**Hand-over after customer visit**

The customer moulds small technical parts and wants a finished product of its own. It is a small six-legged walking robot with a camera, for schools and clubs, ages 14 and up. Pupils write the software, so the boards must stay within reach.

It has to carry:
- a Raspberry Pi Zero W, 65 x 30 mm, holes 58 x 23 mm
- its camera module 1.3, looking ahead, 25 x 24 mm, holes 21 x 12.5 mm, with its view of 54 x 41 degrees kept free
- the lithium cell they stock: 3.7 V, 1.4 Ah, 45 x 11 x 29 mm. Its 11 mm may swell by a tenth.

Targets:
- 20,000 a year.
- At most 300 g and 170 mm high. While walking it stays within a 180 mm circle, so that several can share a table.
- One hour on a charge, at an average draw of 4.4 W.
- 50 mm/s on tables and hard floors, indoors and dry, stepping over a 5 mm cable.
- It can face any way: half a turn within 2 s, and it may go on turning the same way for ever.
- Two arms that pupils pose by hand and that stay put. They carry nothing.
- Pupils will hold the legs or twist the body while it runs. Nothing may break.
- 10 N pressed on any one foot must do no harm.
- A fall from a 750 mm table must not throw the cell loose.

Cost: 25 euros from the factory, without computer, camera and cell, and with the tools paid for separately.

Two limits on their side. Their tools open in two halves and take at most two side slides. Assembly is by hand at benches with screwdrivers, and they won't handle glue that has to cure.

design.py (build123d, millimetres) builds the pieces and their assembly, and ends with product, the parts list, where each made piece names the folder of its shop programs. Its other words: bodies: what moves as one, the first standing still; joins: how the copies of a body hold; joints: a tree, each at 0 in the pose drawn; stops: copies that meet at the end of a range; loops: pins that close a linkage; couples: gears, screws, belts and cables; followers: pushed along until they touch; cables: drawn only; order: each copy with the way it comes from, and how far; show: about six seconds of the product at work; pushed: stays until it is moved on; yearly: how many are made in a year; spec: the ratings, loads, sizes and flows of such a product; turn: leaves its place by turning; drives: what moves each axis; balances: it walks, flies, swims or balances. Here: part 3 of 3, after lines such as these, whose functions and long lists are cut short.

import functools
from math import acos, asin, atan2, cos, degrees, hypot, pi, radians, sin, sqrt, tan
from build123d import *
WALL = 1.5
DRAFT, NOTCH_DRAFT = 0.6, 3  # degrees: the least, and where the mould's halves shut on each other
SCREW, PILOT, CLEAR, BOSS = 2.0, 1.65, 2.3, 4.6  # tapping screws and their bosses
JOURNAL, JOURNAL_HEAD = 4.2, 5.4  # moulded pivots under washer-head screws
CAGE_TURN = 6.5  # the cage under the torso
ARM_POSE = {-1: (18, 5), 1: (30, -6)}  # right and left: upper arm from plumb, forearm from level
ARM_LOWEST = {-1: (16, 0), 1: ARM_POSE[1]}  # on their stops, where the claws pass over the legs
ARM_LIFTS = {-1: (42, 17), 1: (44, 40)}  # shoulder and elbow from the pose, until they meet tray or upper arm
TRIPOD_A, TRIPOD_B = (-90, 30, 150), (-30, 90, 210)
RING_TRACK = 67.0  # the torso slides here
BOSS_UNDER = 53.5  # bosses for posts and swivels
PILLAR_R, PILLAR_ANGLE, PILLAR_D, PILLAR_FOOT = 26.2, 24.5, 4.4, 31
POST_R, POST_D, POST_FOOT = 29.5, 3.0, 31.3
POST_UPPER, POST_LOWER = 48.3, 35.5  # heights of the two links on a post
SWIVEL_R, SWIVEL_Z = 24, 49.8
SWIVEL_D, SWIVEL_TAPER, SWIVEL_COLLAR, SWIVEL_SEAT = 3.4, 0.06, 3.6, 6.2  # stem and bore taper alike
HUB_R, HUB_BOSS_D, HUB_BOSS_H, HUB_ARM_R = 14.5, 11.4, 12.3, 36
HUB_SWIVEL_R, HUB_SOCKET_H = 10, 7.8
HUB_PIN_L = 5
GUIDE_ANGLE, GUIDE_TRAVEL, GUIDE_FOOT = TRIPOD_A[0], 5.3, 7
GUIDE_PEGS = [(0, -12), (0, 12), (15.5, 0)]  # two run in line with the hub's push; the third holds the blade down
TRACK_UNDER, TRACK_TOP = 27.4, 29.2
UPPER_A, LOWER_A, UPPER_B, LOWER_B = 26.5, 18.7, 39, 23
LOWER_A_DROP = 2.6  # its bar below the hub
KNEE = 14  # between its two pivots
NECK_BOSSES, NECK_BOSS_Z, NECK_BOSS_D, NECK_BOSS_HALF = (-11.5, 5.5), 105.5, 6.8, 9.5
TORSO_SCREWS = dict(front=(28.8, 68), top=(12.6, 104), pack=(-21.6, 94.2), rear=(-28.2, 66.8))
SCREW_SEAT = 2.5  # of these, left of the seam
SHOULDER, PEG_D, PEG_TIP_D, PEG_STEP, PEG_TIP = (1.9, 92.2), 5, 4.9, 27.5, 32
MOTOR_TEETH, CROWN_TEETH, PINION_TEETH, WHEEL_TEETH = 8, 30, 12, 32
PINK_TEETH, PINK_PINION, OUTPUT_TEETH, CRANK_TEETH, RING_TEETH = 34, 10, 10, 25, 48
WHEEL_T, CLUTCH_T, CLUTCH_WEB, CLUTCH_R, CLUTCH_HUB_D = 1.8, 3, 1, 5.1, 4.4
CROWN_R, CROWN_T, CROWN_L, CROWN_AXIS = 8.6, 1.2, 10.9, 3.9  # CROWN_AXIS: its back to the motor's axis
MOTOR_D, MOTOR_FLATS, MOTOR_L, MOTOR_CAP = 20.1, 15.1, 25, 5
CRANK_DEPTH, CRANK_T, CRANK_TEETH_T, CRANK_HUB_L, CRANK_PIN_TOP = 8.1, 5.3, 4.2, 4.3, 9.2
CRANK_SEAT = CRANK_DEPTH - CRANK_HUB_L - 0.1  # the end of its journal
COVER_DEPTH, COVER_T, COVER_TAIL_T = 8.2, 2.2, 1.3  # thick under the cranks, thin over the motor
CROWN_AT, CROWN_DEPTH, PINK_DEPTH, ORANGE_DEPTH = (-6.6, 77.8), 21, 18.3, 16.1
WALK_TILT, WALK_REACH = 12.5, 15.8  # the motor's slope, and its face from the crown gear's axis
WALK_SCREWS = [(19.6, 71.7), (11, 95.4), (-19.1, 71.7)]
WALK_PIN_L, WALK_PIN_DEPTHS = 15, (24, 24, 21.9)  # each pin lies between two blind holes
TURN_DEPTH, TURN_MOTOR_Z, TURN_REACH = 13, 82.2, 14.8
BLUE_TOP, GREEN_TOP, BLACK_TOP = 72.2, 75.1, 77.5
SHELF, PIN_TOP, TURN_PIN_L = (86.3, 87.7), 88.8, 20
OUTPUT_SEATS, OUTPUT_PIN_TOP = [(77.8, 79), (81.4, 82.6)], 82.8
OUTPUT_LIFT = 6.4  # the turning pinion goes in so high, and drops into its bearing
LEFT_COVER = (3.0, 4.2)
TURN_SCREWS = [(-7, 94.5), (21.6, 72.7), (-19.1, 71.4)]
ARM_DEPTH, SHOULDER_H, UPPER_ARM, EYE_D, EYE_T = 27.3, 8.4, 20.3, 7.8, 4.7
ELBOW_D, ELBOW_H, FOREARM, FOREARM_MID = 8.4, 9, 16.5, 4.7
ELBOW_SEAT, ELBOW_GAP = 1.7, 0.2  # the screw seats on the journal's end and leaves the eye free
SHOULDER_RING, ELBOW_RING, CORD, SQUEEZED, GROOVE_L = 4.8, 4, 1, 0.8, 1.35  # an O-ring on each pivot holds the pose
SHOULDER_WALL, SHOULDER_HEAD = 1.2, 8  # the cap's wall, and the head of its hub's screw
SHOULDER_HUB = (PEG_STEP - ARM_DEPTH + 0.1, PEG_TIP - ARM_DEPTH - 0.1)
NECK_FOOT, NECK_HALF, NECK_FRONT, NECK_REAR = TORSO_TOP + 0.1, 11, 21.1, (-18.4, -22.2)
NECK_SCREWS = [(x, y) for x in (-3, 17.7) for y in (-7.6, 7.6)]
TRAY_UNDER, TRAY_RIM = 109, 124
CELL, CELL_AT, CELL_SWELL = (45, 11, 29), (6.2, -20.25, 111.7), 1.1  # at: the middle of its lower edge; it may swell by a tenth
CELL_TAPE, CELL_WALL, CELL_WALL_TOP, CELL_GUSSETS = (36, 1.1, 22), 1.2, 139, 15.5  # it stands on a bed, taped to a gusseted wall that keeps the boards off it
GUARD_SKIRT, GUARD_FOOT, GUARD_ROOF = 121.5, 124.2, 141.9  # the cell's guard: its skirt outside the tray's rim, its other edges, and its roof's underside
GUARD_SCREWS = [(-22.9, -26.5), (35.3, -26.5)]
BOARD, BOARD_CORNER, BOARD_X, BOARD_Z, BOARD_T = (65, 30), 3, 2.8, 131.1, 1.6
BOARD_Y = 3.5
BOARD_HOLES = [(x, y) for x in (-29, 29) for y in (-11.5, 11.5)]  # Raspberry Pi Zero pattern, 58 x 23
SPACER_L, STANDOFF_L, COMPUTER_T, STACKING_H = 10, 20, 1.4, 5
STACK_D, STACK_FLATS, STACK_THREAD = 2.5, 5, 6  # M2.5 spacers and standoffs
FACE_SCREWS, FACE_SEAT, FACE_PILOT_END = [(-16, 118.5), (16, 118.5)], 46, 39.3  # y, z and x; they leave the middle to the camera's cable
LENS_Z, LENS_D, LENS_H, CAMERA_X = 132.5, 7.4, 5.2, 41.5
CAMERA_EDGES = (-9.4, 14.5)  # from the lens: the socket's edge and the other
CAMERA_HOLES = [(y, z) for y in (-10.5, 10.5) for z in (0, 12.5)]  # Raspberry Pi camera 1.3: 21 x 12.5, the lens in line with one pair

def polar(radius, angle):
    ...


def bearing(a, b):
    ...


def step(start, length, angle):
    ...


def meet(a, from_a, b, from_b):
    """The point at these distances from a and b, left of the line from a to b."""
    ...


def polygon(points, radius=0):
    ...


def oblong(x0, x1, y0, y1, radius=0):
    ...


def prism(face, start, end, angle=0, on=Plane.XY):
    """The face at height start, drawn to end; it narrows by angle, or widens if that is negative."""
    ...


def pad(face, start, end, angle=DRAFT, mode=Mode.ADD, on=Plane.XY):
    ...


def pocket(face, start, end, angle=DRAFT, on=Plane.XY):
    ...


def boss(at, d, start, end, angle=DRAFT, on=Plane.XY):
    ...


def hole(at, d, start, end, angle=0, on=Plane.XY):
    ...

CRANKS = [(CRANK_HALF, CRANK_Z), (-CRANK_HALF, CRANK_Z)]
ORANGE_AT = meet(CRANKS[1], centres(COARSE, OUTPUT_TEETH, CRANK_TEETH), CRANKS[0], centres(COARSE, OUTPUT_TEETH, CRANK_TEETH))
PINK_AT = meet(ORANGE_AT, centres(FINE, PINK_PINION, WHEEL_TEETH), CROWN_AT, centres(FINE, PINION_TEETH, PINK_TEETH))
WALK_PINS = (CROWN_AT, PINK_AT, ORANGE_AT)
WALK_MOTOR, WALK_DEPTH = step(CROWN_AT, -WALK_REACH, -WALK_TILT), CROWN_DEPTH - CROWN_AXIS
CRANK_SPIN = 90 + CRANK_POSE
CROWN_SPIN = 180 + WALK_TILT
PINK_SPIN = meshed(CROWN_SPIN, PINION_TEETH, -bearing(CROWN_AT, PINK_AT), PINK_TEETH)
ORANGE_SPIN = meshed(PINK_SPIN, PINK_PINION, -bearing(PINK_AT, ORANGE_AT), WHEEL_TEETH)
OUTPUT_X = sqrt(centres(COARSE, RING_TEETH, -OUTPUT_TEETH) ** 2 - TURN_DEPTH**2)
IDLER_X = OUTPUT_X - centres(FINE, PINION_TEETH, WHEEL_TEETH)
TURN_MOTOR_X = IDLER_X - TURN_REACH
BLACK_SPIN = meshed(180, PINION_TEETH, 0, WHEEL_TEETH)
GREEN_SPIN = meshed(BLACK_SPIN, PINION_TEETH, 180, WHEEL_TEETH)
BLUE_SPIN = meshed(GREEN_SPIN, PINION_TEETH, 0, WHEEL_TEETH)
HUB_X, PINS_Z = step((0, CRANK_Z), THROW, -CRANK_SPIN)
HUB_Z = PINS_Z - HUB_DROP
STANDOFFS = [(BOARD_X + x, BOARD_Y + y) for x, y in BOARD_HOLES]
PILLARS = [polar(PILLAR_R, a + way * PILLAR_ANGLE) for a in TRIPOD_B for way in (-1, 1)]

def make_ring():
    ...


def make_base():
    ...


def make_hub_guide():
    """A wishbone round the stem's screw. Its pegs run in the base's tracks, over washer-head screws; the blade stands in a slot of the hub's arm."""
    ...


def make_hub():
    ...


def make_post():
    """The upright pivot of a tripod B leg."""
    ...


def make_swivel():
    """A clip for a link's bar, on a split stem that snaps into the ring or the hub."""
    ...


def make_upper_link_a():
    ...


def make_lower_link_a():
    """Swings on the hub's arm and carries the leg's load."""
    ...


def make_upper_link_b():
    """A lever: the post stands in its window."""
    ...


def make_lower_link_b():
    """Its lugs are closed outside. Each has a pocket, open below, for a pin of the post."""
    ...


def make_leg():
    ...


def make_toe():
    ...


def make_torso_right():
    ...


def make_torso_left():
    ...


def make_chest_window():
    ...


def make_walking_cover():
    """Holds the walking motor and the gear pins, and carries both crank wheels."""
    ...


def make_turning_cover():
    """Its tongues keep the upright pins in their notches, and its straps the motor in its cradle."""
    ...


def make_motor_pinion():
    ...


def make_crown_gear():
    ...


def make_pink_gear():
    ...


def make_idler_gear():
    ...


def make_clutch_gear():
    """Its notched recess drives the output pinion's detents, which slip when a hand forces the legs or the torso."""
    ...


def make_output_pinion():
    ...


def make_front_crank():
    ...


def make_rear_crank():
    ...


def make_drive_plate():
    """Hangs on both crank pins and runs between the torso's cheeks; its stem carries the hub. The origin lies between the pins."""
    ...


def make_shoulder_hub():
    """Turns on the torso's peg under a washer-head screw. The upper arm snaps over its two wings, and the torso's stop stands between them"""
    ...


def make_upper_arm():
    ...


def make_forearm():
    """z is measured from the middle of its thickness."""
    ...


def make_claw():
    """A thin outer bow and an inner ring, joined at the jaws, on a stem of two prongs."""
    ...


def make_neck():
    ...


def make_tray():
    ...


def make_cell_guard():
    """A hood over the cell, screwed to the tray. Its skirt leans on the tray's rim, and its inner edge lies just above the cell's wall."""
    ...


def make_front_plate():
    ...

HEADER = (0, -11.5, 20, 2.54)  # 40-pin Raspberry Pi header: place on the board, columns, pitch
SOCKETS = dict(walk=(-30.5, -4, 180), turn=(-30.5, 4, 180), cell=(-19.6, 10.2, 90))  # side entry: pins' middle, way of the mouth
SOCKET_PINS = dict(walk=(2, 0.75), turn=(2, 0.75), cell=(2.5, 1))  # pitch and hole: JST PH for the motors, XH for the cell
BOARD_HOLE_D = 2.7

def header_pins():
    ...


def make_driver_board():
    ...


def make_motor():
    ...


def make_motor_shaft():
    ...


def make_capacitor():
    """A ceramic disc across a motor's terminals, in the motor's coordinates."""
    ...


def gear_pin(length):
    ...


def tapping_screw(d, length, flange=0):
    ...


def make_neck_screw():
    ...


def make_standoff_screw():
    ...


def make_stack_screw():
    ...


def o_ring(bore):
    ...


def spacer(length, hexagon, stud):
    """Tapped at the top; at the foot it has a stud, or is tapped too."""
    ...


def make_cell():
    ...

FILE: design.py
def make_cell_tape():
    """In the cell's coordinates, pressed to the wall's slope. Its bare tab stands up behind the cell."""
    (length, thick, high), face, top = CELL_TAPE, CELL[1] / 2, CELL[2] - 3
    back = lambda z: face + thick - (CELL_WALL_TOP - CELL_AT[2] - z) * tan(radians(DRAFT))
    with BuildPart() as tape:
        pad(polygon([(face, top - high), (back(top - high), top - high), (back(top), top), (face, top)]), 2.5 - length / 2, 2.5 + length / 2, 0, on=Plane.YZ)
        pad(oblong(-4, 8, face + 0.1, face + thick - 0.1), top, CELL[2], 0)
    return tape.part


def make_computer():
    """A Raspberry Pi Zero W, face down."""
    with BuildPart() as computer:
        pad(oblong(-BOARD[0] / 2, BOARD[0] / 2, -BOARD[1] / 2, BOARD[1] / 2, BOARD_CORNER), 0, COMPUTER_T, 0)
        with Locations(*BOARD_HOLES):
            Hole(BOARD_HOLE_D / 2)
        with Locations(*header_pins()):
            Hole(0.5)
        for x0, x1, y0, y1, high in ((-12, 0, -3, 9, 0.9), (-31.5, -20, -6, 6, 0.9), (28.5, 32.3, -8, 8, 1.1), (-25.7, -14.5, 9.5, 15, 2.2), (5, 12.5, 10, 15, 2.2), (17.7, 25.2, 10, 15, 2.2)):
            pad(oblong(x0, x1, y0, y1), 0, -high, 0)  # processor, card slot, camera socket, video and USB sockets
    return computer.part


def header_face():
    x, y, columns, pitch = HEADER
    return oblong(x - columns * pitch / 2, x + columns * pitch / 2, y - pitch, y + pitch)


def header_posts(width, start, end):
    return [prism(Pos(*at) * oblong(-width / 2, width / 2, -width / 2, width / 2), start, end) for at in header_pins()]


def make_header():
    with BuildPart() as header:
        pad(header_face(), 0, 2.5, 0)
        add(header_posts(0.64, -3, 8.5))
    return header.part


def make_stacking_socket():
    """Soldered under the computer. It takes the header's pins, and its long tails carry the motion sensor."""
    with BuildPart() as socket:
        pad(header_face(), 0, -STACKING_H, 0)
        add(header_posts(0.62, -STACKING_H, -1), mode=Mode.SUBTRACT)
        add(header_posts(0.64, 0, 4))
    return socket.part


def make_sensor_board():
    """A motion sensor shim that pushes onto the stacking socket's tails."""
    with BuildPart() as shim:
        pad(oblong(-23.4, 23.2, -BOARD[1] / 2, 2, 1), 1.2, 2.4, 0)
        with Locations(*[(px, -14.2, 0) for px in range(-19, 22, 5)]):
            Cone(1.0, 0.7, 1.2, align=(Align.CENTER, Align.CENTER, Align.MIN))
        with Locations(*[(px, py, 0) for px, py in header_pins()]):
            Box(0.62, 0.62, 6, mode=Mode.SUBTRACT)
    return shim.part


def make_socket():
    """JST PH, side entry; the mouth faces +x."""
    with BuildPart() as socket:
        pad(oblong(-1.35, 6.25, -2.95, 2.95), 0, 4.8, 0)
        pocket(oblong(1.2, 6.25, -2.35, 2.35), 0.6, 4.2, 0)
        with Locations((0, -1), (0, 1)):
            Box(0.5, 0.5, 3.4, align=(Align.CENTER, Align.CENTER, Align.MAX))
    return socket.part


def make_plug():
    with BuildPart() as plug:
        pad(oblong(1.2, 6.25, -2.37, 2.37), 0.6, 4.2, 0)
        pad(oblong(6.25, 8.1, -2.9, 2.9), 0.2, 4.7, 0)
    return plug.part


def make_cell_socket():
    """JST XH, side entry; the mouth faces +x."""
    with BuildPart() as socket:
        pad(oblong(2.2, 9.2, -3.7, 3.7), 0, 6.1, 0)
        pocket(oblong(3.4, 9.2, -2.9, 2.9), 0.9, 5.2, 0)
        for way in (-1, 1):
            pad(oblong(-2.3, 2.2, *sorted((way * 2.5, way * 3.7))), 0, 3.5, 0)
            pad(polygon([(-0.32, -3.4), (0.32, -3.4), (0.32, 2.7), (2.2, 2.7), (2.2, 3.34), (-0.32, 3.34)]), way * 1.25 - 0.32, way * 1.25 + 0.32, 0, on=Plane.XZ)
    return socket.part


def make_cell_plug():
    with BuildPart() as plug:
        pad(oblong(3.4, 9.2, -2.92, 2.92), 0.9, 5.2, 0)
        pad(oblong(9.2, 11.1, -3.65, 3.65), 0.4, 6, 0)
    return plug.part


def make_camera():
    """The Raspberry Pi camera 1.3; z is the way it looks, from its board's front."""
    low, high = CAMERA_EDGES
    with BuildPart() as camera:
        pad(oblong(-12.5, 12.5, low, high), -1, 0, 0)
        with Locations(*CAMERA_HOLES):
            Hole(1.1)
        pad(oblong(-4.25, 4.25, -4.25, 4.25), 0, 3.6, 0)
        boss((0, 0), LENS_D, 3.6, LENS_H, 0)
        hole((0, 0), 4, LENS_H, LENS_H - 0.6, 40)
        pad(oblong(-4, 4, 4.25, 12.6), 0, 1.5, 0)  # the sensor's own plug
        pad(oblong(-10.4, 10.4, low, low + 5.6), -3.8, -1, 0)  # cable socket
    return camera.part


# ---------------------------------------------------------------- places

CAGE = Rot(0, 0, CAGE_TURN)
TORSO = Plane.XZ.location  # the torso's pieces: x forward, y up, z to the right
HUB = Pos(HUB_X, 0, HUB_Z) * CAGE
GUIDE_SHIFT = -HUB_X * sin(radians(GUIDE_ANGLE + CAGE_TURN))
GUIDE = CAGE * Rot(0, 0, GUIDE_ANGLE) * Pos(0, GUIDE_SHIFT)


def across(at, depth, spin=0, way=1):
    """On a cross axis at that depth right of the seam, with z toward the left (way 1) or the right (-1)."""
    return Plane((at[0], -depth, at[1]), (1, 0, 0), (0, way, 0)).location * Rot(0, 0, spin)


def hanging(x, top, spin=0):
    """On an upright pin of the turning drive, with z downward."""
    return Plane((x, TURN_DEPTH, top), (1, 0, 0), (0, 0, -1)).location * Rot(0, 0, spin)


def leg_places(angle):
    """Where the hub, as posed, puts the pieces of the leg at that angle on the cage."""
    follows, angle = angle in TRIPOD_A, angle + CAGE_TURN
    fixed = polar(SWIVEL_R if follows else POST_R, angle)
    moved = step((HUB_X, 0), HUB_ARM_R if follows else HUB_SWIVEL_R, angle)
    span = hypot(moved[0] - fixed[0], moved[1] - fixed[1])
    plane = Pos(*fixed) * Rot(0, 0, bearing(fixed, moved) if follows else bearing(moved, fixed))
    if follows:
        upper, lower = (0, SWIVEL_Z), (span, HUB_Z - LOWER_A_DROP)
        knee = step(lower, LOWER_A, 0)
        hip = meet(upper, UPPER_A, knee, KNEE)
    else:
        upper, lower = (-span, HUB_Z + HUB_SOCKET_H + 0.1 + SWIVEL_COLLAR), (0, POST_LOWER)
        hip = step(upper, UPPER_B, bearing(upper, (0, POST_UPPER)))
        knee = meet(hip, KNEE, lower, LOWER_B)
    along = lambda a, b: plane * Pos(a[0], 0, a[1]) * Rot(0, -bearing(a, b), 0)
    return dict(post=plane, swivel=plane * Pos(upper[0], 0, upper[1]) * Rot(0 if follows else 180, 0, 0), upper=along(upper, hip), lower=along(lower, knee), leg=along(hip, knee))


def arm_places(side):
    upper, fore = ARM_POSE[side]
    shoulder = across(SHOULDER, -side * ARM_DEPTH, 0, side) * Rot(0, 0, 180 - upper if side > 0 else upper)
    elbow = across(step(SHOULDER, UPPER_ARM, upper - 90), -side * (ARM_DEPTH + FOREARM_MID), -side * fore, side)
    return shoulder, elbow


LEGS_A, LEGS_B = [leg_places(a) for a in TRIPOD_A], [leg_places(a) for a in TRIPOD_B]
LEGS = LEGS_A + LEGS_B
ARMS = [arm_places(side) for side in (-1, 1)]

MOTORS = [across(WALK_MOTOR, WALK_DEPTH, WALK_TILT) * Plane((0, 0, 0), (0, 1, 0), (1, 0, 0)).location, Plane((TURN_MOTOR_X, TURN_DEPTH, TURN_MOTOR_Z), (0, 1, 0), (1, 0, 0)).location]
ON_SHAFT = [Pos(0, 0, reach - CROWN_R - 2) * Rot(0, 0, 180 / MOTOR_TEETH) for reach in (WALK_REACH - 0.8, TURN_REACH - 0.8)]
CRANK_PINS = [(x + HUB_X, PINS_Z) for x, _ in CRANKS]
ON_BOARD = Pos(BOARD_X, BOARD_Y, BOARD_Z + BOARD_T)
ON_SOCKETS = [ON_BOARD * Pos(x, y) * Rot(0, 0, way) for x, y, way in SOCKETS.values()]
FORWARD = Plane.YZ.location

if __name__ == "__main__":
    swivel, post, leg, toe = make_swivel(), make_post(), make_leg(), make_toe()
    upper_a, lower_a, upper_b, lower_b = make_upper_link_a(), make_lower_link_a(), make_upper_link_b(), make_lower_link_b()
    motor, shaft, capacitor, motor_pinion = make_motor(), make_motor_shaft(), make_capacitor(), make_motor_pinion()
    crown, idler, clutch, output = make_crown_gear(), make_idler_gear(), make_clutch_gear(), make_output_pinion()
    upper_arm, forearm, claw, shoulder_ring, elbow_ring = make_upper_arm(), make_forearm(), make_claw(), o_ring(SHOULDER_RING), o_ring(ELBOW_RING)
    short_screw, screw, long_screw, stack_screw, standoff_screw = tapping_screw(SCREW, 5), tapping_screw(SCREW, 6), tapping_screw(SCREW, 8), make_stack_screw(), make_standoff_screw()
    journal_screw, guide_screw, neck_screw = tapping_screw(SCREW, 5, JOURNAL_HEAD), tapping_screw(SCREW, 4, JOURNAL_HEAD), make_neck_screw()
    shoulder_hub, shoulder_screw = make_shoulder_hub(), tapping_screw(SCREW, 6, SHOULDER_HEAD)
    walking_pin, turning_pin, socket, plug = gear_pin(WALK_PIN_L), gear_pin(TURN_PIN_L), make_socket(), make_plug()
    standoff, rear_spacer, front_spacer = spacer(STANDOFF_L, hexagon=True, stud=False), spacer(SPACER_L, hexagon=False, stud=True), spacer(SPACER_L, hexagon=True, stud=True)
    assembly = Compound(children=[
        CAGE * make_ring(),  # Ring-1
        CAGE * make_base(),  # Base-1
        *[CAGE * Pos(*at, PILLAR_FOOT - WALL) * Rot(180, 0, 0) * screw for at in PILLARS],  # Base screw
        GUIDE * make_hub_guide(),  # Hub guide-1
        *[GUIDE * Pos(*at, TRACK_UNDER - 0.1) * Rot(180, 0, 0) * guide_screw for at in GUIDE_PEGS],  # Guide screw
        HUB * make_hub(),  # Hub-1
        Pos(HUB_X, 0, HUB_Z - 0.1) * Rot(180, 0, 0) * journal_screw,  # Stem screw-1
        *[HUB * Pos(*polar(HUB_ARM_R, a), -HUB_PIN_L) * Rot(180, 0, 0) * journal_screw for a in TRIPOD_A],  # Hub screw
        *[p["swivel"] * swivel for p in LEGS],  # Swivel
        *[p["post"] * post for p in LEGS_B],  # Post
        *[p["upper"] * upper_a for p in LEGS_A],  # Upper link A
        *[p["lower"] * lower_a for p in LEGS_A],  # Lower link A
        *[p["upper"] * upper_b for p in LEGS_B],  # Upper link B
        *[p["lower"] * lower_b for p in LEGS_B],  # Lower link B
        *[p["leg"] * leg for p in LEGS],  # Leg
        *[p["leg"] * toe for p in LEGS],  # Toe
        TORSO * make_torso_right(),  # Right torso half-1
        TORSO * make_torso_left(),  # Left torso half-1
        TORSO * make_chest_window(),  # Chest window-1
        TORSO * make_walking_cover(),  # Walking gear cover-1
        TORSO * make_turning_cover(),  # Turning gear cover-1
        *[across(at, -SCREW_SEAT) * long_screw for at in TORSO_SCREWS.values()],  # Torso screw
        *[across(at, COVER_DEPTH) * long_screw for at in WALK_SCREWS],  # Cover screw
        *[across(at, -LEFT_COVER[0], 0, -1) * long_screw for at in TURN_SCREWS],  # Cover screw
        *[place * motor for place in MOTORS],  # Motor
        *[place * shaft for place in MOTORS],  # Motor shaft
        *[place * capacitor for place in MOTORS],  # Suppression capacitor
        *[place * on * motor_pinion for place, on in zip(MOTORS, ON_SHAFT)],  # Motor pinion
        across(CROWN_AT, CROWN_DEPTH, CROWN_SPIN) * crown,  # Crown gear-1
        hanging(IDLER_X, TURN_MOTOR_Z + CROWN_AXIS, 180) * crown,  # Crown gear-2
        across(PINK_AT, PINK_DEPTH, PINK_SPIN) * make_pink_gear(),  # Pink gear-1
        across(ORANGE_AT, ORANGE_DEPTH, ORANGE_SPIN) * clutch,  # Orange clutch gear-1
        across(ORANGE_AT, ORANGE_DEPTH - CLUTCH_WEB, ORANGE_SPIN) * output,  # Output pinion-1
        hanging(OUTPUT_X, BLACK_TOP, BLACK_SPIN) * idler,  # Black gear-1
        hanging(IDLER_X, GREEN_TOP, GREEN_SPIN) * idler,  # Green gear-1
        hanging(OUTPUT_X, BLUE_TOP, BLUE_SPIN) * clutch,  # Blue clutch gear-1
        hanging(OUTPUT_X, BLUE_TOP - CLUTCH_WEB, BLUE_SPIN) * output,  # Output pinion-2
        *[across(at, depth) * walking_pin for at, depth in zip(WALK_PINS, WALK_PIN_DEPTHS)],  # Walking gear pin
        hanging(IDLER_X, PIN_TOP) * turning_pin,  # Idler pin-1
        hanging(OUTPUT_X, OUTPUT_PIN_TOP) * turning_pin,  # Output pin-1
        across(CRANKS[0], CRANK_DEPTH, CRANK_SPIN) * make_front_crank(),  # Front crank wheel-1
        across(CRANKS[1], CRANK_DEPTH, CRANK_SPIN) * make_rear_crank(),  # Rear crank wheel-1
        *[across(at, CRANK_SEAT) * journal_screw for at in CRANKS],  # Crank screw
        *[across(at, CRANK_DEPTH - CRANK_PIN_TOP) * journal_screw for at in CRANK_PINS],  # Crank screw
        TORSO * Pos(HUB_X, PINS_Z) * make_drive_plate(),  # Drive plate-1
        *[shoulder * shoulder_hub for shoulder, _ in ARMS],  # Shoulder hub
        *[shoulder * Pos(0, 0, PEG_TIP - ARM_DEPTH) * shoulder_screw for shoulder, _ in ARMS],  # Shoulder screw
        *[shoulder * upper_arm for shoulder, _ in ARMS],  # Upper arm
        *[elbow * forearm for _, elbow in ARMS],  # Forearm
        *[elbow * Pos(FOREARM, 0) * claw for _, elbow in ARMS],  # Claw
        *[elbow * Pos(0, 0, ELBOW_SEAT - FOREARM_MID) * Rot(180, 0, 0) * journal_screw for _, elbow in ARMS],  # Elbow screw
        *[shoulder * Pos(0, 0, SHOULDER_HUB[1] - GROOVE_L + CORD / 2 + 0.05) * shoulder_ring for shoulder, _ in ARMS],  # Shoulder friction ring
        *[elbow * Pos(0, 0, EYE_T - GROOVE_L + CORD / 2 + 0.05 - FOREARM_MID) * elbow_ring for _, elbow in ARMS],  # Elbow friction ring
        Location() * make_neck(),  # Neck-1
        *[across((x, NECK_BOSS_Z), -side * NECK_HALF, 0, side) * neck_screw for side in (-1, 1) for x in NECK_BOSSES],  # Neck screw
        Location() * make_tray(),  # Head tray-1
        *[Pos(*at, TRAY_UNDER + WALL) * screw for at in NECK_SCREWS],  # Tray screw
        Location() * make_front_plate(),  # Front plate-1
        *[FORWARD * Pos(*at, FACE_SEAT) * screw for at in FACE_SCREWS],  # Plate screw
        FORWARD * Pos(0, LENS_Z, CAMERA_X) * make_camera(),  # Camera-1
        *[FORWARD * Pos(y, LENS_Z + z, CAMERA_X - 1) * Rot(180, 0, 0) * short_screw for y, z in CAMERA_HOLES],  # Camera screw
        Pos(*CELL_AT) * make_cell(),  # Cell-1
        Pos(*CELL_AT) * make_cell_tape(),  # Cell tape-1
        Location() * make_cell_guard(),  # Cell guard-1
        *[Pos(*at, GUARD_FOOT + WALL) * screw for at in GUARD_SCREWS],  # Cell guard screw
        *[Pos(*at, BOARD_Z - STANDOFF_L) * standoff for at in STANDOFFS],  # Board standoff
        *[Pos(*at, TRAY_UNDER) * Rot(180, 0, 0) * standoff_screw for at in STANDOFFS],  # Standoff screw
        Pos(BOARD_X, BOARD_Y, BOARD_Z) * make_driver_board(),  # Driver board-1
        ON_BOARD * make_header(),  # Pin header-1
        *[place * socket for place in ON_SOCKETS[:2]],  # Socket
        *[place * plug for place in ON_SOCKETS[:2]],  # Plug
        ON_SOCKETS[2] * make_cell_socket(),  # Cell socket-1
        ON_SOCKETS[2] * make_cell_plug(),  # Cell plug-1
        *[ON_BOARD * Pos(*at) * rear_spacer for at in BOARD_HOLES[:2]],  # Rear spacer
        *[ON_BOARD * Pos(*at) * front_spacer for at in BOARD_HOLES[2:]],  # Front spacer
        ON_BOARD * Pos(0, 0, SPACER_L) * make_stacking_socket(),  # Stacking socket-1
        ON_BOARD * Pos(0, 0, SPACER_L) * make_computer(),  # Computer-1
        ON_BOARD * Pos(0, 0, SPACER_L + COMPUTER_T) * make_sensor_board(),  # Motion sensor-1
        *[ON_BOARD * Pos(*at, SPACER_L + COMPUTER_T) * stack_screw for at in BOARD_HOLES],  # Stack screw
    ])


# ---------------------------------------------------------------- product

YELLOW, BLACK, GREY = "#f2b705 plastic", "#141414 plastic", "#43465c plastic"
UP, DOWN, LEFT, RIGHT, AHEAD, ASTERN = [0, 0, 1], [0, 0, -1], [0, 1, 0], [0, -1, 0], [1, 0, 0], [-1, 0, 0]
ACETAL = "acetal (POM)"
MOTOR = "small brushed DC motor 130, 3.7 V, 10500 rpm, stall 3.5 mN m at 1.3 A, knurled shaft"


def moulded(folder, finish, material="ABS"):
    return {"folder": folder, "material": material, "finish": finish}


def gear(folder, finish):
    return moulded(folder, finish + " plastic", ACETAL)


def copies(name, *numbers):
    return [f"{name}-{n}" for n in numbers]


def point(place, *at):
    return list((place * Pos(*(at or (0, 0, 0)))).position)


def way(place, *direction):
    return list(Vector(point(place, *direction)) - place.position)


def hinge(moves, on, at, axis, **more):
    return {"name": moves, "type": "hinge", "on": on, "moves": moves, "at": at, "axis": axis, **more}


def put(names, come_from, travel, **more):
    return {"put": [names] if isinstance(names, str) else names, "from": come_from, "travel": travel, **more}


def cross(at, depth=0):
    return [at[0], -depth, at[1]]


def stack_thread(male, start, end):
    return {"male": male, "d": STACK_D, "pitch": 0.45, "from": [0, 0, start], "to": [0, 0, end]}


SPACER_THREADS = [stack_thread(True, 0, -STACK_THREAD), stack_thread(False, SPACER_L, SPACER_L - STACK_THREAD)]
SPACERS = copies("Rear spacer", 1, 2) + copies("Front spacer", 1, 2)
bodies = {
    "cage": ["Ring-1", "Base-1", *copies("Base screw", *range(1, 7))],
    "torso": ["Right torso half-1", "Left torso half-1", "Chest window-1", "Walking gear cover-1", "Turning gear cover-1", *copies("Torso screw", 1, 2, 3, 4),
              *copies("Cover screw", *range(1, 7)), *copies("Motor", 1, 2), *copies("Suppression capacitor", 1, 2), *copies("Walking gear pin", 1, 2, 3),
              "Idler pin-1", "Output pin-1", *copies("Crank screw", 1, 2), *copies("Shoulder friction ring", 1, 2), *copies("Shoulder screw", 1, 2), "Neck-1", *copies("Neck screw", 1, 2, 3, 4), "Head tray-1", *copies("Tray screw", 1, 2, 3, 4),
              "Front plate-1", *copies("Plate screw", 1, 2), "Camera-1", *copies("Camera screw", 1, 2, 3, 4), "Cell-1", "Cell tape-1", "Cell guard-1", *copies("Cell guard screw", 1, 2), "Driver board-1", "Pin header-1",
              *copies("Socket", 1, 2), *copies("Plug", 1, 2), "Cell socket-1", "Cell plug-1", *copies("Board standoff", 1, 2, 3, 4), *copies("Standoff screw", 1, 2, 3, 4),
              *SPACERS, "Stacking socket-1", "Computer-1", "Motion sensor-1", *copies("Stack screw", 1, 2, 3, 4)],
    "crank": ["Front crank wheel-1", "Crank screw-3"], "rear crank": ["Rear crank wheel-1", "Crank screw-4"],
    "plate": ["Drive plate-1", "Stem screw-1"], "hub": ["Hub-1", *copies("Hub screw", 1, 2, 3)], "guide": ["Hub guide-1", *copies("Guide screw", 1, 2, 3)],
    "orange gear": ["Orange clutch gear-1", "Output pinion-1"], "pink gear": ["Pink gear-1"], "walking crown": ["Crown gear-1"], "walking rotor": ["Motor shaft-1", "Motor pinion-1"],
    # Each clutch gear and its output pinion turn as one until the detents slip
    "blue gear": ["Blue clutch gear-1", "Output pinion-2"], "green gear": ["Green gear-1"], "black gear": ["Black gear-1"], "turning crown": ["Crown gear-2"],
    "turning rotor": ["Motor shaft-2", "Motor pinion-2"],
}
joints = [
    hinge("torso", "cage", [0, 0, RING_TRACK], UP, name="turn"),
    hinge("crank", "torso", cross(CRANKS[0], 6), LEFT, name="walk"),
    hinge("rear crank", "torso", cross(CRANKS[1], 6), LEFT),
    hinge("plate", "crank", cross(CRANK_PINS[0]), LEFT),
    hinge("hub", "plate", point(HUB, 0, 0, HUB_BOSS_H / 2), UP),
    {"name": "guide", "type": "slide", "on": "cage", "moves": "guide", "at": point(GUIDE, 0, 0, TRACK_TOP), "axis": way(GUIDE, 0, 1, 0)},
    hinge("orange gear", "torso", cross(ORANGE_AT, 13), LEFT), hinge("pink gear", "torso", cross(PINK_AT, 16), LEFT), hinge("walking crown", "torso", cross(CROWN_AT, 16), LEFT),
    hinge("walking rotor", "torso", point(MOTORS[0]), way(MOTORS[0], 0, 0, 1)),
    hinge("blue gear", "torso", [OUTPUT_X, TURN_DEPTH, BLUE_TOP - 2], UP), hinge("green gear", "torso", [IDLER_X, TURN_DEPTH, GREEN_TOP - 2], UP),
    hinge("black gear", "torso", [OUTPUT_X, TURN_DEPTH, BLACK_TOP - 2], UP), hinge("turning crown", "torso", [IDLER_X, TURN_DEPTH, TURN_MOTOR_Z], UP),
    hinge("turning rotor", "torso", point(MOTORS[1]), AHEAD),
]
loops = [
    {"between": ["plate", "rear crank"], "at": cross(CRANK_PINS[1]), "axis": LEFT},
]
joins = [
    ["Right torso half-1", "Ring-1", "snap"], ["Left torso half-1", "Ring-1", "snap"],
    *[[f"Motor pinion-{n}", f"Motor shaft-{n}", "press"] for n in (1, 2)], *[[f"Suppression capacitor-{n}", f"Motor-{n}", "solder"] for n in (1, 2)],
    ["Cell tape-1", "Head tray-1", "glue"], ["Cell tape-1", "Cell-1", "glue"],  # 790 mm2 hold 80 N or more, twice what a fall from a table asks; it lets go when its tab is pulled
    *[[name, "Driver board-1", "solder"] for name in ("Pin header-1", "Socket-1", "Socket-2", "Cell socket-1")], ["Stacking socket-1", "Computer-1", "solder"],
    # Plugged, and pulled off by hand
    ["Stacking socket-1", "Pin header-1", "press"], ["Motion sensor-1", "Stacking socket-1", "press"], ["Cell plug-1", "Cell socket-1", "press"], *[[f"Plug-{n}", f"Socket-{n}", "press"] for n in (1, 2)],
]
for n, place in enumerate(LEGS, 1):
    follows, k = n <= 3, (n - 1) % 3 + 1
    upper, lower = (f"{link} link {'A' if follows else 'B'}-{k}" for link in ("Upper", "Lower"))
    pin = way(place["leg"], 0, 1, 0)
    bodies.update({f"swivel {n}": [f"Swivel-{n}"], f"upper link {n}": [upper], f"lower link {n}": [lower], f"leg {n}": [f"Leg-{n}", f"Toe-{n}"]})
    joints += [hinge(f"swivel {n}", "cage" if follows else "hub", point(place["swivel"], 0, 0, SWIVEL_COLLAR + 2), UP),
               hinge(f"upper link {n}", f"swivel {n}", point(place["upper"]), pin), hinge(f"leg {n}", f"upper link {n}", point(place["leg"]), pin),
               hinge(f"lower link {n}", f"leg {n}", point(place["leg"], KNEE, 0, 0), pin)]
    joins += [[f"Swivel-{n}", "Ring-1" if follows else "Hub-1", "snap"], [upper, f"Swivel-{n}", "snap"], [f"Leg-{n}", upper, "snap"], [f"Leg-{n}", lower, "snap"], [f"Toe-{n}", f"Leg-{n}", "press"]]
    if follows:
        loops += [{"between": ["hub", f"lower link {n}"], "at": point(place["lower"], 0, 0, z), "axis": UP} for z in (-1.8, 1.8)]  # both ends of its journal
    else:
        bodies[f"post {n}"] = [f"Post-{k}"]
        joints.append(hinge(f"post {n}", f"lower link {n}", point(place["lower"]), pin))
        loops += [{"between": ["cage", f"post {n}"], "at": point(place["post"], 0, 0, z), "axis": UP} for z in (POST_FOOT - 2, BOSS_UNDER + 2)]  # in base and ring
        loops.append({"between": [f"upper link {n}", f"post {n}"], "type": "slot", "at": point(place["post"], 0, 0, POST_UPPER), "axis": pin, "along": way(place["upper"], 1, 0, 0)})
stops = []
for n, (name, side, (shoulder, elbow)) in enumerate(zip(("right", "left"), (-1, 1), ARMS), 1):
    (upper, fore), (lowest_upper, lowest_fore), lifts = ARM_POSE[side], ARM_LOWEST[side], ARM_LIFTS[side]
    drops = lowest_upper - upper, lowest_fore - lowest_upper - fore + upper
    bodies.update({f"{name} shoulder": [f"Upper arm-{n}", f"Shoulder hub-{n}"], f"{name} elbow": [f"Forearm-{n}", f"Claw-{n}", f"Elbow screw-{n}", f"Elbow friction ring-{n}"]})
    joints += [hinge(f"{name} shoulder", "torso", point(shoulder, 0, 0, 2), RIGHT, range=[drops[0], lifts[0]], holds_by=[f"Shoulder friction ring-{n}", f"Shoulder hub-{n}"]),
               hinge(f"{name} elbow", f"{name} shoulder", point(elbow, 0, 0, -2.5), RIGHT, range=[drops[1], lifts[1]], holds_by=[f"Elbow friction ring-{n}", f"Upper arm-{n}"])]
    joins += [[f"Upper arm-{n}", f"Shoulder hub-{n}", "snap"], [f"Claw-{n}", f"Forearm-{n}", "snap"]]
    stops += [{"joint": f"{name} shoulder", "at": drops[0], "between": [f"Shoulder hub-{n}", f"{name.capitalize()} torso half-1"]},
              {"joint": f"{name} elbow", "at": drops[1], "between": [f"Forearm-{n}", f"Upper arm-{n}"]}]


def lead(finish, *points, d=1.1):
    ways = [Vector(b) - Vector(a) for a, b in zip([points[0], *points], [*points[1:], points[-1]])]
    return {"d": d, "finish": finish + " plastic", "through": [["torso", list(p), list(w.normalized())] for p, w in zip(points, ways)]}


def motor_lead(finish, motor, pole, lane):
    """From a terminal, over the backpack's screw boss and up through the neck, then round the board's end into its plug."""
    x, y, z = point(MOTORS[motor], 3.6 * pole, MOTOR_FLATS / 2 + 3, 2.5 - MOTOR_L)
    px, py, pz = point(ON_SOCKETS[motor], 8, pole, 2.4)
    if motor:
        start = [(x, y, z), (x + 1, y - 1.5, z + 2.2), (x + 5 + pole, (y + lane) / 2, 96.2)]
    else:
        start = [(x, y, z), (x + 0.3 * pole - 0.6, lane - 2, z + 2), *([(x + 0.5, lane - 1, 91)] if z < 85 else []), (-37, lane - 0.5, 95)]
    return lead(finish, *start, (-28, lane, 97.2), (-21, lane, 97.4), (-17.4, lane, 98.6), (-16.3, lane, 102), (-17, lane, 107), (-18.5, lane, 112), (-25, 1.3 * lane, 116),
                (-36, py, 119), (-42.6 + pole, py, 125), (-43.6 + pole, py, 133.5), (px - 4.5 + pole, py, pz + 2.5 - pole), (px, py, pz))


def cell_lead(finish, pole):
    """From the taped end through the guard's notch, round the boards' rear corner, and under the driver board to its plug. Plus (pole 1) goes to pin 1."""
    x, y, z = CELL_AT[0] - CELL[0] / 2, CELL_AT[1] + 1.2 * pole, CELL_AT[2] + CELL[2]
    px, py, pz = point(ON_SOCKETS[2], 11, -pole * SOCKET_PINS["cell"][0] / 2, 3)
    return lead(finish, (x + 0.2, y, z - 8.4), (x - 4, y, z - 8.3), (x - 10, y, z - 7.5 - 0.7 * pole), (x - 15, y + 0.5, z - 8.5 - pole), (x - 19 + pole, y + 2, z - 12), (x - 18 + pole, y + 4, z - 17),
                (x - 16.5, BOARD_Y - 8 + pole, 121), (x - 9 + pole, BOARD_Y, 122.5), (px, py - 10, 122.5), (px, py, 124), (px, py + 5, 129.5), (px, py + 3.6, pz - 1.1), (px, py, pz), d=1.3)


def camera_cable():
    """It passes midway between the front standoffs, and its slack lies in a loop under the driver board, so that it is plugged with the front plate off."""
    x, z, socket = CAMERA_X - 2.4, LENS_Z + CAMERA_EDGES[0], BOARD_Z + BOARD_T + SPACER_L - 0.55
    return lead("#d8c9a8", (x, 0, z), (x, BOARD_Y / 4, z - 4), (x - 5, BOARD_Y, 114.5), (15, BOARD_Y, 114), (-3, BOARD_Y, 114.5), (-9, BOARD_Y, 119.5), (-3, BOARD_Y, 124.5), (15, BOARD_Y, 125),
                (32, BOARD_Y, 125), (36.4, BOARD_Y, 129), (36.5, BOARD_Y, 133), (38.4, BOARD_Y, socket - 3.5), (37.4, BOARD_Y, socket - 0.5), (BOARD_X + 32.3, BOARD_Y, socket), d=0.2)


cables = [motor_lead("blue", 0, 1, -2.8), motor_lead("black", 0, -1, -1.7), motor_lead("red", 1, -1, -0.6), motor_lead("black", 1, 1, 0.5), cell_lead("black", -1), cell_lead("red", 1), camera_cable()]


def motor_steps(n):
    shaft = way(MOTORS[n - 1], 0, 0, 1)
    return {"group": f"motor {n}", "steps": [{"put": [f"Motor-{n}", f"Motor shaft-{n}"]}, put(f"Motor pinion-{n}", shaft, 10), put(f"Suppression capacitor-{n}", way(MOTORS[n - 1], 0, 1, 0), 5)]}


def post_steps(k):
    """The lower link slides onto its pins hanging plumb, and is swung up under the collar."""
    place = LEGS_B[k - 1]
    out, rise = way(place["post"], 1, 0, 0), degrees(asin(way(place["lower"], 1, 0, 0)[2]))
    return [{"group": f"post {k}", "steps": [
        {"put": [f"Post-{k}"]},
        put(f"Upper link B-{k}", UP, 16, turn={"at": point(place["post"], 0, 0, POST_UPPER), "axis": way(place["upper"], 0, 0, 1), "angle": 90}),
        put(f"Swivel-{k + 3}", way(place["post"], -1, 0, 0), 8),
        put(f"Lower link B-{k}", out, 12, turn={"at": point(place["lower"]), "axis": way(place["lower"], 0, 1, 0), "angle": 90 + rise})]}, put(f"@post {k}", UP, 35)]


def leg_steps(n):
    out = way(LEGS[n - 1]["leg"], 0, 0, 1)
    return [{"group": f"leg {n}", "steps": [{"put": [f"Leg-{n}"]}, put(f"Toe-{n}", [-v for v in out], 14)]}, put(f"@leg {n}", out, 14)]


def arm_steps(n, out):
    return [{"group": f"arm {n}", "steps": [{"put": [f"Upper arm-{n}"]}, put(f"Elbow friction ring-{n}", out, 6), put(f"Forearm-{n}", out, 10),
                                            put(f"Elbow screw-{n}", [-v for v in out], 8), put(f"Claw-{n}", way(ARMS[n - 1][1], 1, 0, 0), 12)]},
            put(f"Shoulder hub-{n}", out, 8), put(f"Shoulder friction ring-{n}", out, 6), put(f"Shoulder screw-{n}", out, 10), put(f"@arm {n}", out, 12)]


# Teeth, journals, the ring's track and the hub guide are greased as they go in.
order = [
    {"put": ["Base-1"]},
    put("Hub guide-1", UP, 8), put(copies("Guide screw", 1, 2, 3), DOWN, 8),
    {"group": "hub", "steps": [{"put": ["Hub-1"]}, put(copies("Lower link A", 1, 2, 3), DOWN, 8), put(copies("Hub screw", 1, 2, 3), DOWN, 8)]},
    put("@hub", UP, 20),
    *[s for k in (1, 2, 3) for s in post_steps(k)],
    {"group": "ring", "steps": [{"put": ["Ring-1"]}, put(copies("Swivel", 1, 2, 3), DOWN, 10)]},
    put("@ring", UP, 30),
    put(copies("Base screw", *range(1, 7)), DOWN, 12),
    *[put(f"Upper link A-{k}", way(place["post"], 1, 0, 0), 14) for k, place in enumerate(LEGS_A, 1)],
    {"group": "torso", "steps": [
        {"put": ["Right torso half-1"]},
        put(copies("Walking gear pin", 1, 2, 3), LEFT, 26),
        *[put(name, LEFT, 24) for name in ("Crown gear-1", "Pink gear-1", "Orange clutch gear-1", "Output pinion-1")],
        motor_steps(1), put("@motor 1", LEFT, 28),
        put("Walking gear cover-1", LEFT, 18), put(copies("Cover screw", 1, 2, 3), LEFT, 18),
        put(["Front crank wheel-1", "Rear crank wheel-1"], LEFT, 10), put(copies("Crank screw", 1, 2), LEFT, 12),
        put("Drive plate-1", LEFT, 8), put(copies("Crank screw", 3, 4), LEFT, 8),
        put("Chest window-1", LEFT, 10),
        {"group": "left half", "steps": [
            {"put": ["Left torso half-1"]},
            {"put": ["Output pinion-2"], "path": [[0, 0, OUTPUT_LIFT], [0, -24, 0]]}, {"put": ["Blue clutch gear-1"], "path": [[0, 0, 2.4], [0, -24, 0]]},
            put("Black gear-1", RIGHT, 24), {"put": ["Output pin-1"], "path": [[0, 0, 15], [0, -16, 0]]},
            motor_steps(2), put("@motor 2", RIGHT, 26),
            {"group": "idler stack", "steps": [{"put": ["Idler pin-1"]}, put("Green gear-1", UP, 20), put("Crown gear-2", UP, 16)]},
            put("@idler stack", RIGHT, 24),  # its gears and their mates are free to turn, and roll into mesh
            put("Turning gear cover-1", RIGHT, 18), put(copies("Cover screw", 4, 5, 6), RIGHT, 12)]},
        put("@left half", LEFT, 14),
        put(copies("Torso screw", 1, 2, 3, 4), LEFT, 34)]},
    put("@torso", UP, 42),
    put("Stem screw-1", DOWN, 14),
    *[s for n in range(1, 7) for s in leg_steps(n)],
    put("Neck-1", UP, 12), put(copies("Neck screw", 1, 2), RIGHT, 26), put(copies("Neck screw", 3, 4), LEFT, 26),
    *arm_steps(1, RIGHT), *arm_steps(2, LEFT),
    {"group": "tray", "steps": [{"put": ["Head tray-1"]}, put(copies("Board standoff", 1, 2, 3, 4), UP, 24), put(copies("Standoff screw", 1, 2, 3, 4), DOWN, 8)]},
    put("@tray", UP, 6), put(copies("Tray screw", 1, 2, 3, 4), UP, 24),
    {"group": "board", "steps": [{"put": ["Driver board-1"]}, put("Pin header-1", UP, 5), put(["Socket-1", "Socket-2", "Cell socket-1"], UP, 5)]},
    put("@board", UP, 20), put(SPACERS, UP, 18),
    # The flat cable is latched into the computer while that lies on the bench.
    {"group": "computer", "steps": [{"put": ["Computer-1"]}, put("Stacking socket-1", DOWN, 6)]},
    put("@computer", UP, 12), put(copies("Stack screw", 1, 2, 3, 4), UP, 10), put("Motion sensor-1", UP, 6),
    # Its free end is latched into the camera before the front plate goes on, and the slack is pushed under the driver board.
    {"group": "face", "steps": [{"put": ["Front plate-1"]}, put("Camera-1", ASTERN, 14), put(copies("Camera screw", 1, 2, 3, 4), ASTERN, 10)]},
    put("@face", [1, 0, 0.8], 20), put(copies("Plate screw", 1, 2), AHEAD, 20),
    {"group": "cell", "steps": [{"put": ["Cell-1"]}, put("Cell tape-1", LEFT, 5)]},
    {"put": ["@cell"], "path": [[0, 0.3 - CELL_SWELL, 0], [0, 0, 38]]},  # lowered along the tabs, then pressed to the wall
    put(copies("Plug", 1, 2), ASTERN, 8), put("Cell plug-1", LEFT, 8),
    put("Cell guard-1", UP, 26), put(copies("Cell guard screw", 1, 2), UP, 24),
]

product = {
    "name": "Six-legged walking robot",
    "yearly": 20000,
    "pieces": {
        "Ring": moulded("ring", BLACK), "Base": moulded("base", BLACK), "Hub": moulded("hub", YELLOW),
        "Hub guide": moulded("hub_guide", BLACK, ACETAL), "Swivel": moulded("swivel", YELLOW, ACETAL), "Post": moulded("post", YELLOW),
        "Upper link A": moulded("upper_link_a", BLACK), "Lower link A": moulded("lower_link_a", BLACK),
        "Upper link B": moulded("upper_link_b", BLACK), "Lower link B": moulded("lower_link_b", BLACK),
        "Leg": moulded("leg", YELLOW), "Toe": moulded("toe", "black rubber", "TPE"),
        "Right torso half": moulded("torso_right", YELLOW), "Left torso half": moulded("torso_left", YELLOW), "Chest window": moulded("chest_window", BLACK),
        "Walking gear cover": moulded("walking_cover", YELLOW), "Turning gear cover": moulded("turning_cover", YELLOW),
        "Motor pinion": gear("motor_pinion", "white"), "Crown gear": gear("crown_gear", "#efe6d8"), "Pink gear": gear("pink_gear", "#f58a92"),
        "Orange clutch gear": gear("clutch_gear", "#ff7412"), "Blue clutch gear": gear("clutch_gear", "#2747c4"), "Output pinion": gear("output_pinion", "#ff7412"),
        "Black gear": gear("idler_gear", "#141414"), "Green gear": gear("idler_gear", "#12946c"),
        "Front crank wheel": gear("front_crank", "#f2b705"), "Rear crank wheel": gear("rear_crank", "#141414"), "Drive plate": moulded("drive_plate", YELLOW),
        "Shoulder hub": moulded("shoulder_hub", YELLOW), "Upper arm": moulded("upper_arm", YELLOW), "Forearm": moulded("forearm", YELLOW), "Claw": moulded("claw", BLACK),
        "Neck": moulded("neck", "#1d1d22 plastic"), "Head tray": moulded("tray", GREY), "Front plate": moulded("front_plate", GREY),
        "Cell guard": moulded("cell_guard", GREY),
        "Driver board": {"folder": "driver_board", "material": "FR4", "finish": "black plastic"},
        "Motor": {"bought": MOTOR, "material": "steel", "finish": "zinc steel", "grams": 16.6},
        "Motor shaft": {"bought": MOTOR, "material": "steel", "finish": "steel", "grams": 0.3},
        "Suppression capacitor": {"bought": "ceramic disc capacitor 100 nF 50 V", "material": "ceramic", "finish": "#c8792a plastic", "grams": 0.1},
        # Pins of the standard's section and ends; 15 is a length cut to order
        "Walking gear pin": {"bought": f"ISO2338 2x{WALK_PIN_L}"}, "Idler pin": {"bought": f"ISO2338 2x{TURN_PIN_L}"}, "Output pin": {"bought": f"ISO2338 2x{TURN_PIN_L}"},
        **{f"{name} screw": {"bought": "TAPPING 2x6"} for name in ("Base", "Tray", "Plate", "Cell guard")},
        "Torso screw": {"bought": "TAPPING 2x8"}, "Cover screw": {"bought": "TAPPING 2x8"}, "Camera screw": {"bought": "TAPPING 2x5"},
        **{f"{name} screw": {"bought": f"washer-head tapping screw 2 x {length}, head {head}", "material": "steel", "finish": "zinc steel", "grams": 0.3,
                             "threads": [{"male": True, "d": SCREW, "pitch": -0.9, "from": [0, 0, 0], "to": [0, 0, -length]}]}
           for name, length, head in [*((name, 5, JOURNAL_HEAD) for name in ("Hub", "Stem", "Crank", "Elbow")), ("Guide", 4, JOURNAL_HEAD), ("Shoulder", 6, SHOULDER_HEAD)]},
        "Neck screw": {"bought": "countersunk tapping screw 2 x 6", "material": "steel", "finish": "blackened steel", "grams": 0.15,
                       "threads": [{"male": True, "d": SCREW, "pitch": -0.9, "from": [0, 0, -1], "to": [0, 0, -6]}]},
        "Stack screw": {"bought": "wafer-head screw M2.5 x 5, head 4.6 x 0.9", "material": "steel", "finish": "zinc steel", "grams": 0.3, "threads": [stack_thread(True, 0, -5)]},
        "Standoff screw": {"bought": "countersunk screw ISO 7046 M2.5 x 6", "material": "steel", "finish": "blackened steel", "grams": 0.3, "threads": [stack_thread(True, -1.25, -6)]},
        "Shoulder friction ring": {"bought": f"ORING {SHOULDER_RING}x{CORD}"}, "Elbow friction ring": {"bought": f"ORING {ELBOW_RING}x{CORD}"},
        "Board standoff": {"bought": "hexagon standoff M2.5 x 20, female-female, 5 across flats, nylon", "material": "PA6", "finish": "black plastic", "grams": 0.4,
                           "threads": [stack_thread(False, 0, STACK_THREAD), stack_thread(False, STANDOFF_L, STANDOFF_L - STACK_THREAD)]},
        "Rear spacer": {"bought": "male-female round standoff M2.5 x 10 + 6, outside 5, nickel-plated brass", "material": "brass", "finish": "chrome", "grams": 1.6, "threads": SPACER_THREADS},
        "Front spacer": {"bought": "male-female hexagon standoff M2.5 x 10 + 6, 5 across flats, nylon", "material": "PA6", "finish": "black plastic", "grams": 0.25, "threads": SPACER_THREADS},
        "Cell": {"bought": "lithium polymer pouch cell LP112945, 3.7 V, 1.4 Ah, 5.2 Wh, with protection board", "material": "aluminium foil", "finish": "#c9c9cc paint", "grams": 27},
        "Cell tape": {"bought": "stretch-release double-sided foam tape 36 x 22 x 1.1, with pull tab", "material": "foam", "finish": "black rubber", "grams": 0.3},
        "Computer": {"bought": "Raspberry Pi Zero W, 5 V 1.2 W", "material": "FR4", "finish": "#2a2f26 plastic", "grams": 9.3},
        "Motion sensor": {"bought": "gyro and compass shim for the 40-pin header, 3.3 V", "material": "FR4", "finish": "#3a3230 plastic", "grams": 2.5},

        "Camera": {"bought": "Raspberry Pi camera module 1.3, 5 MP, 25 x 24, 3.3 V, with 150 mm flat cable for the Zero", "material": "FR4", "finish": "black plastic", "grams": 3},
        "Pin header": {"bought": "pin header 2 x 20, 2.54 pitch, pins 11.5 long", "material": "brass", "finish": "steel", "grams": 2.3},
        "Stacking socket": {"bought": "stacking socket 2x20, 2.54 mm pitch, 5 mm high, tails 4 mm", "material": "PA6", "finish": "black plastic", "grams": 2.7},
        "Socket": {"bought": "JST PH socket, 2 pins, side entry, 2 A", "material": "PA6", "finish": "white plastic", "grams": 0.2},
        "Plug": {"bought": "JST PH plug, 2 pins, 2 A", "material": "PA6", "finish": "white plastic", "grams": 0.1},
        "Cell socket": {"bought": "JST XH socket, 2 pins, side entry, 3 A", "material": "PA6", "finish": "white plastic", "grams": 0.35},
        "Cell plug": {"bought": "JST XH plug, 2 pins, 3 A", "material": "PA6", "finish": "white plastic", "grams": 0.2},
    },
    "bodies": bodies,
    "joins": joins,
    "joints": joints,
    "stops": stops,
    "loops": loops,
    "couples": [
        {"follows": "orange gear", "drive": "walk", "ratio": -CRANK_TEETH / OUTPUT_TEETH, "between": ["Output pinion-1", "Front crank wheel-1"]},
        {"follows": "rear crank", "drive": "orange gear", "ratio": -OUTPUT_TEETH / CRANK_TEETH, "between": ["Rear crank wheel-1", "Output pinion-1"]},
        {"follows": "pink gear", "drive": "orange gear", "ratio": -WHEEL_TEETH / PINK_PINION, "between": ["Pink gear-1", "Orange clutch gear-1"]},
        {"follows": "walking crown", "drive": "pink gear", "ratio": -PINK_TEETH / PINION_TEETH, "between": ["Crown gear-1", "Pink gear-1"]},
        {"follows": "walking rotor", "drive": "walking crown", "ratio": -CROWN_TEETH / MOTOR_TEETH, "between": ["Motor pinion-1", "Crown gear-1"]},
        {"follows": "blue gear", "drive": "turn", "ratio": -RING_TEETH / OUTPUT_TEETH, "between": ["Output pinion-2", "Ring-1"]},
        {"follows": "green gear", "drive": "blue gear", "ratio": -WHEEL_TEETH / PINION_TEETH, "between": ["Green gear-1", "Blue clutch gear-1"]},
        {"follows": "black gear", "drive": "green gear", "ratio": -WHEEL_TEETH / PINION_TEETH, "between": ["Black gear-1", "Green gear-1"]},
        {"follows": "turning crown", "drive": "black gear", "ratio": -WHEEL_TEETH / PINION_TEETH, "between": ["Crown gear-2", "Black gear-1"]},
        {"follows": "turning rotor", "drive": "turning crown", "ratio": CROWN_TEETH / MOTOR_TEETH, "between": ["Motor pinion-2", "Crown gear-2"]},
        {"follows": "hub", "drive": "turn", "ratio": -1, "between": ["Hub-1", "Hub guide-1"]},  # no teeth: a cross slide keeps the hub parallel to the cage
    ],
    "followers": [{"joint": "guide", "between": ["Hub guide-1", "Hub-1"], "pushed": True}],  # the slot's two sides push the blade to and fro
    "drives": [
        {"joint": "walk", "by": ["Motor-1", "Motor shaft-1"], "rated": 0.045, "peak": 0.16, "speed": 540},  # 85 : 1, 45 mm of way a turn; the driver's 1 A sets the peak
        {"joint": "turn", "by": ["Motor-2", "Motor shaft-2"], "rated": 0.15, "peak": 0.36, "speed": 135},  # 341 : 1; the clutch sets the peak
    ],
    "balances": True,
    # Supply: the cell gives 3.0 to 4.2 V, about 1.2 A at work and 2.8 A at most, through a 3 A plug, a 3 A resettable fuse and a switched transistor on the driver
    # board; a step-up converter there gives the computer 5 V, 0.4 A over the pin header, and the computer gives camera (flat cable), motion sensor and the board's
    # monitor (header) 3.3 V. Each motor (1.3 A stalled) hangs by its two leads on one bridge of the DRV8833, which limits it to 1 A and sleeps until the computer
    # wakes it. A small controller on the board, with a fixed program and the same 3.3 V, reads each motor's current at its bridge's sense resistor while the bridge drives.
    # Once that current's root mean square over a second passes 0.45 A, it holds both bridges asleep for 10 s, whatever the computer asks.
    # By the monitor the computer shuts down at 3.3 V of the cell or when the charger is
    # plugged in (280 mA, 5 to 6 hours, shown by a lamp). Halted, it trips the board's latch (GPIO 26, header), which shuts the switched transistor: 20 uA are left,
    # so the cell rests and the charge ends. The slide switch at the board's left edge cuts everything but the charger, and releases the latch. No lead crosses a joint.
    "cables": cables,
    "order": order,
    "show": [{"move": {"walk": 720}, "seconds": 2.4, "steady": True}, {"move": {"turn": 180}, "seconds": 1.6}, {"move": {"walk": 1440}, "seconds": 2.4, "steady": True}],
    "spec": {"grams": 270, "volts": 3.7, "watts": 4.4, "run_hours": 1},
}
